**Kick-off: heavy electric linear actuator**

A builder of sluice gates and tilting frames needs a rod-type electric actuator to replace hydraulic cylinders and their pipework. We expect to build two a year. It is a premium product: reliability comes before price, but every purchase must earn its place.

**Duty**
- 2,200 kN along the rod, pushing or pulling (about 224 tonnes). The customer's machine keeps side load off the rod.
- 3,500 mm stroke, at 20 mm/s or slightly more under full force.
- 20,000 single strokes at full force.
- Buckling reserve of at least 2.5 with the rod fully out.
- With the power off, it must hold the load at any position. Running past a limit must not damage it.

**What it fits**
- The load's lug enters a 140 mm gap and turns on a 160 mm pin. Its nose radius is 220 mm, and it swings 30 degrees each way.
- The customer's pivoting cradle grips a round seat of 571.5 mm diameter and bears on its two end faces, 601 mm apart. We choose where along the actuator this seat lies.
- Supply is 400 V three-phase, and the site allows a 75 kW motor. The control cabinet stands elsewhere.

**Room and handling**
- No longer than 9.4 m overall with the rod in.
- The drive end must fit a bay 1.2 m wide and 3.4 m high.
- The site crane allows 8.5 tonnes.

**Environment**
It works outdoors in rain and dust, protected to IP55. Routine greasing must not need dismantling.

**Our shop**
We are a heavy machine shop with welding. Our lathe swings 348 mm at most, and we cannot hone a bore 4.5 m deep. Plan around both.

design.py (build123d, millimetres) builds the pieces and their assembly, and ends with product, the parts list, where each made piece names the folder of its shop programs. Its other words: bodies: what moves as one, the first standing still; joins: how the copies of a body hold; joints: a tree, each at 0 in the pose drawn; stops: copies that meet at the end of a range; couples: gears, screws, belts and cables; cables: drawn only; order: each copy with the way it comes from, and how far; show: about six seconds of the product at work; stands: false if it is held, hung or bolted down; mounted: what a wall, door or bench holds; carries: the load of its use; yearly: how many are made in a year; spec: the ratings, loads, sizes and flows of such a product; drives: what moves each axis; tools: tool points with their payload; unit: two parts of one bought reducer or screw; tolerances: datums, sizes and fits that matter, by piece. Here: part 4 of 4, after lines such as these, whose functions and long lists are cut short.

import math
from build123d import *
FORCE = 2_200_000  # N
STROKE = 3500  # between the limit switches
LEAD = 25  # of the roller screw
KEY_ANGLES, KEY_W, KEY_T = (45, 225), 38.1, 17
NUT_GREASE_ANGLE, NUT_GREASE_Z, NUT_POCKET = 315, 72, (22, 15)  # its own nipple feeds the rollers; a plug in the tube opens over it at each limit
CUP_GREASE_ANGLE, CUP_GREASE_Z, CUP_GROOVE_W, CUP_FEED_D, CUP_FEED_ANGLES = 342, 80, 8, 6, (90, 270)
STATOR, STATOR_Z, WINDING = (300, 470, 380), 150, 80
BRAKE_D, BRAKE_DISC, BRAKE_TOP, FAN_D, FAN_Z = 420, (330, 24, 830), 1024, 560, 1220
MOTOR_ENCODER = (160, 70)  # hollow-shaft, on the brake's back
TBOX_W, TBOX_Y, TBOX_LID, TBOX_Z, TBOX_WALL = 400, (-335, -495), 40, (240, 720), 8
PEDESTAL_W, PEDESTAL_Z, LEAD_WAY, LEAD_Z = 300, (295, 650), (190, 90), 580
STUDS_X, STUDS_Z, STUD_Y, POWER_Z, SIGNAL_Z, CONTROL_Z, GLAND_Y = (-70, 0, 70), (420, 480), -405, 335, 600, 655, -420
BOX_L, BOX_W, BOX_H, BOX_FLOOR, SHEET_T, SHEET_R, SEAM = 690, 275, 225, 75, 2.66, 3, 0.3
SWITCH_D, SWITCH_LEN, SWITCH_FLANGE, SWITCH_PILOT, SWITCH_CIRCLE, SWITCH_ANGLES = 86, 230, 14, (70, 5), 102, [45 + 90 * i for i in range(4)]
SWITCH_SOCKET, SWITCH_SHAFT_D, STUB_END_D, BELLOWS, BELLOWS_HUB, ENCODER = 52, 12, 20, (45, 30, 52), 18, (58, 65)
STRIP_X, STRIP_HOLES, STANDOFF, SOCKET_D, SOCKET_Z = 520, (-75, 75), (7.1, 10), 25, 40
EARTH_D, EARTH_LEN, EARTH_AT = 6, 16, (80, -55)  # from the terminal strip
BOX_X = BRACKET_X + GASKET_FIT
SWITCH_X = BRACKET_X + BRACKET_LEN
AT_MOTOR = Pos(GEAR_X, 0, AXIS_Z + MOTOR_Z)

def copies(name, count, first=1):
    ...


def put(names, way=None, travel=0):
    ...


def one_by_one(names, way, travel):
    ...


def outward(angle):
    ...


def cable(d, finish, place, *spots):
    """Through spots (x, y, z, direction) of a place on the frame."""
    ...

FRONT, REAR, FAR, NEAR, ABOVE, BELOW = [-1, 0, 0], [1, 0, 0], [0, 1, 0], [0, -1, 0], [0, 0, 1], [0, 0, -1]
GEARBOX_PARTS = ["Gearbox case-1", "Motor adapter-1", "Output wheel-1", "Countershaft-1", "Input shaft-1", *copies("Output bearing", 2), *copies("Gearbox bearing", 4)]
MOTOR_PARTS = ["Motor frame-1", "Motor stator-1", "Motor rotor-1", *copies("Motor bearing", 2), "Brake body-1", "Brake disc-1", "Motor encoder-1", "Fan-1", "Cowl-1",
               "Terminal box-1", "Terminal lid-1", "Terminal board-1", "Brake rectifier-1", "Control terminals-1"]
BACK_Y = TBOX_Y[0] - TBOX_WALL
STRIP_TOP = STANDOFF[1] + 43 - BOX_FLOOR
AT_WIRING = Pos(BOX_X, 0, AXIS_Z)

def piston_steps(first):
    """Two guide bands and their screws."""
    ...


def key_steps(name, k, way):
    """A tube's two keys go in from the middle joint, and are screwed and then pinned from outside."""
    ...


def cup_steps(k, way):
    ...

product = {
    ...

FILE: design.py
    # Rails, all from the remote cabinet, whose two-channel safety monitor takes the torque off the inverter and drops the brake contactor
    # on emergency stop, on overtravel, or when the motor's encoder and the screw's differ by 5 mm of rod:
    #   400 V three-phase, 135 A (200 A peak), 200 A fuses -> inverter -> 4 x 50 mm2 -> M63 gland -> terminal board -> stator winding; earth -> stud -> motor frame
    #   400 V, 1 A, 2 A breaker -> brake contactor -> control cable -> M25 gland -> control terminals -> rectifier -> 180 V DC brake coil;
    #   the rectifier's DC link -> control terminals -> control cable -> a further pole of the same contactor, so that the brake bites in 0.2 s
    #   24 V DC, 0.1 A, 1 A fuse -> inverter and safety monitor -> shielded cable -> M20 gland -> control terminals -> motor encoder
    #   24 V DC, 0.1 A, 1 A fuse -> safety monitor and thermistor input -> control cable -> control terminals -> brake release switch, three thermistors
    #   24 V DC, 0.5 A, 1 A fuse -> controller -> M23 socket -> terminal strip -> four cam contacts (two working, two overtravel) and SSI encoder;
    #   its earth core -> terminal strip -> stud in the rear box
    # The fan sits on the motor's shaft. No cable enters the rod.
    "cables": [
        *[cable(11, colour, AT_MOTOR, (TBOX_W / 2 + 30, GLAND_Y + dy, POWER_Z + dz, FRONT), (TBOX_W / 2 - 30, GLAND_Y + dy, POWER_Z + dz, FRONT),
                (x + 55, GLAND_Y + dy, POWER_Z + dz, FRONT), (x, GLAND_Y + dy, POWER_Z + dz + 55, ABOVE), (x, STUD_Y - 12, STUDS_Z[0], ABOVE))
          for x, dy, dz, colour in ((STUDS_X[2], 8, 8, "brown rubber"), (STUDS_X[1], -8, 8, "black rubber"), (STUDS_X[0], -8, -8, "grey rubber"))],
        cable(11, "green rubber", AT_MOTOR, (TBOX_W / 2 + 30, GLAND_Y + 8, POWER_Z - 8, FRONT), (TBOX_W / 2 - 30, GLAND_Y + 8, POWER_Z - 8, FRONT), (-124, BACK_Y - 48, POWER_Z - 25, FRONT)),
        cable(8, "green rubber", AT_MOTOR, (-130, BACK_Y - 30, POWER_Z - 19, ABOVE), (-130, BACK_Y - 45, LEAD_Z - 100, ABOVE), (-88, BACK_Y - 10, LEAD_Z - 15, FAR),
              (-88, TBOX_Y[0] + 45, LEAD_Z - LEAD_WAY[1] / 2, BELOW)),
        *[cable(11, "black rubber", AT_MOTOR, (x, STUD_Y, STUDS_Z[1], ABOVE), (x, STUD_Y, LEAD_Z - 65, ABOVE), (x, STUD_Y + 50, LEAD_Z - 15, FAR),
                (x, -math.sqrt((STATOR[1] / 2 - 25) ** 2 - x * x), LEAD_Z - 15, FAR)) for x in STUDS_X],
        cable(10, "grey rubber", AT_MOTOR, (TBOX_W / 2 + 12, GLAND_Y, CONTROL_Z, FRONT), (110, GLAND_Y, CONTROL_Z, FRONT), (70, BACK_Y - 40, CONTROL_Z, FAR)),
        cable(8, "violet rubber", AT_MOTOR, (TBOX_W / 2 + 10, GLAND_Y, SIGNAL_Z, FRONT), (150, GLAND_Y, SIGNAL_Z, FRONT), (102, BACK_Y - 40, CONTROL_Z - 12, FAR)),
        cable(5, "red rubber", AT_MOTOR, (22, BACK_Y - 40, CONTROL_Z, NEAR), (-30, BACK_Y - 75, CONTROL_Z - 7, FRONT), (-85, BACK_Y - 40, CONTROL_Z - 14, FAR)),
        cable(5, "white rubber", AT_MOTOR, (-2, BACK_Y - 40, CONTROL_Z - 12, NEAR), (-45, BACK_Y - 62, CONTROL_Z - 16, FRONT), (-96, BACK_Y - 40, CONTROL_Z - 14, FAR)),
        cable(6, "violet rubber", AT_MOTOR, (86, BACK_Y - 40, CONTROL_Z - 12, NEAR), (10, BACK_Y - 85, LEAD_Z + 45, BELOW), (-56, BACK_Y - 30, LEAD_Z + 25, FAR), (-59, BACK_Y + 10, LEAD_Z + 25, FAR),
              (-59, TBOX_Y[0] + 31, LEAD_Z + 45, ABOVE), (-59, TBOX_Y[0] + 31, 960, ABOVE), (-25, -215, BRAKE_TOP + MOTOR_ENCODER[1] / 2, FAR),
              (0, -MOTOR_ENCODER[0] / 2 - 35, BRAKE_TOP + MOTOR_ENCODER[1] / 2, FAR)),
        cable(7, "black rubber", AT_MOTOR, (-110, BACK_Y - 40, CONTROL_Z - 14, NEAR), (-90, BACK_Y - 70, LEAD_Z + 55, BELOW), (-66, BACK_Y - 25, LEAD_Z + 15, FAR), (-66, BACK_Y + 15, LEAD_Z + 15, FAR),
              (-65, TBOX_Y[0] + 38, LEAD_Z + 42, ABOVE), (-65, TBOX_Y[0] + 38, 900, ABOVE), (-63, -237, 954, FAR)),
        cable(5, "blue rubber", AT_MOTOR, (38, BACK_Y - 40, CONTROL_Z - 12, NEAR), (-10, BACK_Y - 65, LEAD_Z + 55, BELOW), (-50, BACK_Y - 25, LEAD_Z + 15, FAR), (-54, BACK_Y + 15, LEAD_Z + 15, FAR),
              (-55, TBOX_Y[0] + 38, LEAD_Z + 42, ABOVE), (-55, TBOX_Y[0] + 38, 900, ABOVE), (-50, -240, 954, FAR)),
        cable(4, "orange rubber", AT_MOTOR, (54, BACK_Y - 40, CONTROL_Z - 12, NEAR), (45, BACK_Y - 65, LEAD_Z + 50, BELOW), (35, BACK_Y - 25, LEAD_Z + 8, FAR), (35, -207, LEAD_Z + 8, FAR)),
        cable(9, "grey rubber", AT_WIRING, (BOX_L - 14, 0, SOCKET_Z, FRONT), (STRIP_X + 62, 0, SOCKET_Z, FRONT), (STRIP_X + 12, 0, STRIP_TOP, BELOW)),
        cable(8, "black rubber", AT_WIRING, (STRIP_X - 12, 36, STRIP_TOP, ABOVE), (STRIP_X - 75, 18, 58, FRONT), (SWITCH_X - BOX_X + SWITCH_LEN + 17, 0, SWITCH_SOCKET, FRONT)),
        cable(6, "violet rubber", AT_WIRING, (STRIP_X - 12, -28, STRIP_TOP, ABOVE), (STRIP_X - 42, -14, 16, FRONT), (SWITCH_X - BOX_X + SWITCH_LEN + ENCODER[1] + 35, 0, 0, FRONT)),
        cable(4, "green rubber", AT_WIRING, (STRIP_X + 12, -52, STRIP_TOP, ABOVE), (STRIP_X + 46, -54, STRIP_TOP + 30, REAR), (STRIP_X + EARTH_AT[0], EARTH_AT[1], EARTH_LEN - BOX_FLOOR, BELOW)),
    ],
    "order": [
        {"group": "nose", "steps": [put("Nose ring-1"), put("Stop tube-1", REAR, 20)]},
        {"group": "stop ring", "steps": [put("Stop ring-1"), put("Front buffer-1", REAR, 30)]},
        {"group": "front tube", "steps": [
            put("Front tube-1"), put("@nose", FRONT, 700), put("Front flange-1", REAR, 100), put("@stop ring", REAR, 1800),
            *key_steps("Front key", 0, REAR), put(copies("Grease nipple", 2, 3), FAR, 20), put(copies("Grease nipple", 2, 14), NEAR, 20), *[put(f"Grease nipple-{5 + k}", outward(a), 20) for k, a in enumerate(KEY_ANGLES)],
            put("Access plug-1", outward(NUT_GREASE_ANGLE), 20), put("Middle O-ring-1", REAR, 30)]},
        {"group": "tube", "steps": [
            put("Rear tube-1"), put("Rear flange-1", FRONT, 120), put("Collar ring-1", REAR, 550), put("Collar ring-2", REAR, 100), put("Collar-1", REAR, 550),
            *key_steps("Key", 1, FRONT), put(["Grease nipple-7", "Breather-1"], FAR, 30), *[put(f"Grease nipple-{8 + k}", outward(a), 20) for k, a in enumerate(KEY_ANGLES)],
            put("Access plug-2", outward(NUT_GREASE_ANGLE), 20), put("Drain plug-1", BELOW, 30),
            put("Flange dowel-1", FRONT, 60), put("@front tube", FRONT, 100), *one_by_one(copies("Middle bolt", 16), REAR, 120)]},
        {"group": "rod", "steps": [
            put("Rod-1"), put("Rod plug-1", FRONT, 40), put("Nut carrier-1", REAR, 40), put(copies("Rod bolt", 20), REAR, 240), put(copies("Nut dowel", 2), REAR, 50), *piston_steps(1),
            *[step for k, a in enumerate(KEY_ANGLES) for step in (put(f"Key shoe-{k + 1}", outward(a), 50), put(copies("Shoe screw", 3, 3 * k + 1), outward(a), 60))]]},
        {"group": "rear guide", "steps": [put("Rear guide-1"), *piston_steps(3)]},
        {"group": "tip", "steps": [put("Tip shoe-1"), put(["Tip bearing inner ring-1", "Tip bearing outer ring-1"], FRONT, 60), put("Shoe circlip-1", FRONT, 30)]},
        {"group": "barrel", "steps": [
            put("Barrel-1"), put("Bulkhead-1", FRONT, 40), put("Barrel flange-1", REAR, 120), put("Drain plug-2", BELOW, 20),
            put(["Grease nipple-2", "Grease nipple-13"], outward(CUP_GREASE_ANGLE), 20),
            put("Front shaft seal-1", REAR, 750), put("Rear buffer-1", FRONT, 40), put("Bulkhead O-ring-1", FRONT, 60)]},
        {"group": "front bearing", "steps": cup_steps(1, REAR)},
        {"group": "sleeve", "steps": [put("Thrust sleeve-1"), put("Thrust bearing shaft washer-1", FRONT, 100)]},
        {"group": "locknut", "steps": [put("Locknut-1"), put(copies("Jack bolt", 12), REAR, 100)]},
        {"group": "rear bearing", "steps": cup_steps(2, FRONT)},
        {"group": "cover", "steps": [put("Bearing cover-1"), put("Rear shaft seal-1", REAR, 40), put(["Cover O-ring-1", "Shim-1"], FRONT, 30)]},
        {"group": "gland", "steps": [
            put("Gland-1"), put("Rod bush-1", FRONT, 120), put("Rod seal-1", FRONT, 50), put("Gland circlip-1", FRONT, 30), put("Wiper-1", FRONT, 30),
            put("Rod bush-2", REAR, 100), put("Gland circlip-2", REAR, 30), put("Gland O-ring-1", REAR, 120), put("Grease nipple-1", FAR, 20)]},
        {"group": "gearbox", "steps": [put(GEARBOX_PARTS), put("Gearbox flange-1", FRONT, 40), put(copies("Gearbox bolt", 12), FRONT, 120), put("Input key-1", REAR, 15),
                                       put("Gearbox hub-1", ABOVE, 280), put("Spider-1", ABOVE, 200)]},
        {"group": "motor", "steps": [put(MOTOR_PARTS), put("Motor key-1", REAR, 20), put("Motor hub-1", BELOW, 120), put("Hub set screw-1", REAR, 30)]},
        {"group": "box", "steps": [put("Rear box-1"), put("Box front-1", FRONT, 20), put("Box end-1", REAR, 20), put("Box rim-1", ABOVE, 20),
                                   put(copies("Standoff", 2), BELOW, 20), put("Signal socket-1", REAR, 30), put("Socket nut-1", FRONT, 45),
                                   put("Earth stud-1", BELOW, 25), put("Earth washer-1", ABOVE, 25), put("Earth nut-1", ABOVE, 25)]},
        {"group": "guard plate", "steps": [put("Guard plate-1"), put("Switch bracket-1", REAR, 20), put(copies("Switch screw", 4), FRONT, 30)]},
        {"group": "switch", "steps": [
            put(["Cam switch-1", "Encoder-1", "Switch shaft-1"]), put("Switch key-1", FAR, 10), put("Bellows coupling-1", FRONT, 30), put("Bellows set screw-2", ABOVE, 30)]},
        put(["Roller screw-1", "Roller nut-1", "Roller set-1"]), put("Grease nipple-10", outward(NUT_GREASE_ANGLE), 30), put("Sleeve dowel-1", REAR, 30),
        put("@tip", FRONT, 120), put("Tip circlip-1", FRONT, 30),
        put("@rod", FRONT, 3950), put(copies("Nut bolt", 20), REAR, 500),
        put("@rear guide", REAR, 1800), put(copies("Guide screw", 12), REAR, 130),
        put("@barrel", REAR, 1650), put("@front bearing", REAR, 1500), put("@sleeve", REAR, 1400),
        put("Thrust bearing shaft washer-2", REAR, 1050), put("Thrust washer-1", REAR, 950), put("@locknut", REAR, 950), put("@rear bearing", REAR, 950),
        put(["Tail bearing inner ring-1", "Tail bearing outer ring-1"], REAR, 780), put("Tail circlip-1", REAR, 740),
        put("@cover", REAR, 800), put(copies("Flange bolt", 20, 21), REAR, 150),
        put("@tube", FRONT, 5650), *one_by_one(copies("Flange bolt", 20), REAR, 150),
        put("@gland", FRONT, 560), put(copies("Gland screw", 12), FRONT, 160),
        put("Rod eye-1", FRONT, 130), put("Eye set screw-1", FAR, 70), put("Cheek-1", NEAR, 80), put("Cheek-2", FAR, 80),
        put("Link pin-1", NEAR, 350), put("Grease nipple-12", NEAR, 100), put("Clevis pin-1", FAR, 350), put("Grease nipple-11", FAR, 100),
        put("Keeper-1", REAR, 20), put(copies("Keeper screw", 4), NEAR, 50), put("Keeper-2", FRONT, 20), put(copies("Keeper screw", 4, 5), FAR, 50),
        put("Centring sleeve-1", REAR, 700), put("Drive key-1", FAR, 30), put("@gearbox", REAR, 700), *one_by_one(copies("Through bolt", 10), FRONT, 250),
        put("Shrink disc-1", REAR, 200), put("@motor", ABOVE, 300), *one_by_one(copies("Motor screw", 8), ABOVE, 70),
        put("Guard drum-1", REAR, 230), put("Stub key-1", FAR, 10), put("@guard plate", REAR, 80), put(copies("Guard screw", 8), REAR, 200),
        put("Box gasket-1", REAR, 120), put(copies("Box spacer", 4), REAR, 15), put("@box", REAR, 120), *one_by_one(copies("Box screw", 4), REAR, 60),
        {"put": ["@switch"], "path": [[85, 0, 0], [0, 0, 230]]}, *one_by_one(copies("Switch screw", 2, 5), REAR, 30),
        *[{"put": [name], "path": [[30, 0, 0], [0, y, 0], [0, 0, 230]]} for name, y in zip(copies("Switch screw", 2, 7), (-40, 40))], put("Bellows set screw-1", ABOVE, 70),
        put("Terminal strip-1", ABOVE, 230), put(copies("Strip screw", 2), ABOVE, 20),
        put("Lid gasket-1", ABOVE, 20), put(copies("Lid spacer", 8), ABOVE, 15), put("Box lid-1", ABOVE, 40),
        put(copies("Sealing washer", 8), ABOVE, 10), put(copies("Lid screw", 8), ABOVE, 20),
    ],
    "show": [{"move": {"stroke": s, "tip bearing": -360 * s / LEAD}, "seconds": 3, "steady": True} for s in (STROKE, 0)],
    # The pivots at both ends belong to the machine that it moves: the cradle round the collar, and the lug on the clevis pin
    "stands": False,
    "mounted": ["Collar-1"],
    # The keys' pin holes are drilled and reamed through tube and key at once; each key is then marked for its place
    "tolerances": {"together": [["Front tube", "Front key"], ["Rear tube", "Key"]]},
    "spec": {
        "grams": 7_430_000,
        "volts": 400, "watts": 75_000, "ip": 55,
        "loads": [{"on": "Clevis pin-1", "newtons": FORCE, "way": REAR}],
    },
}
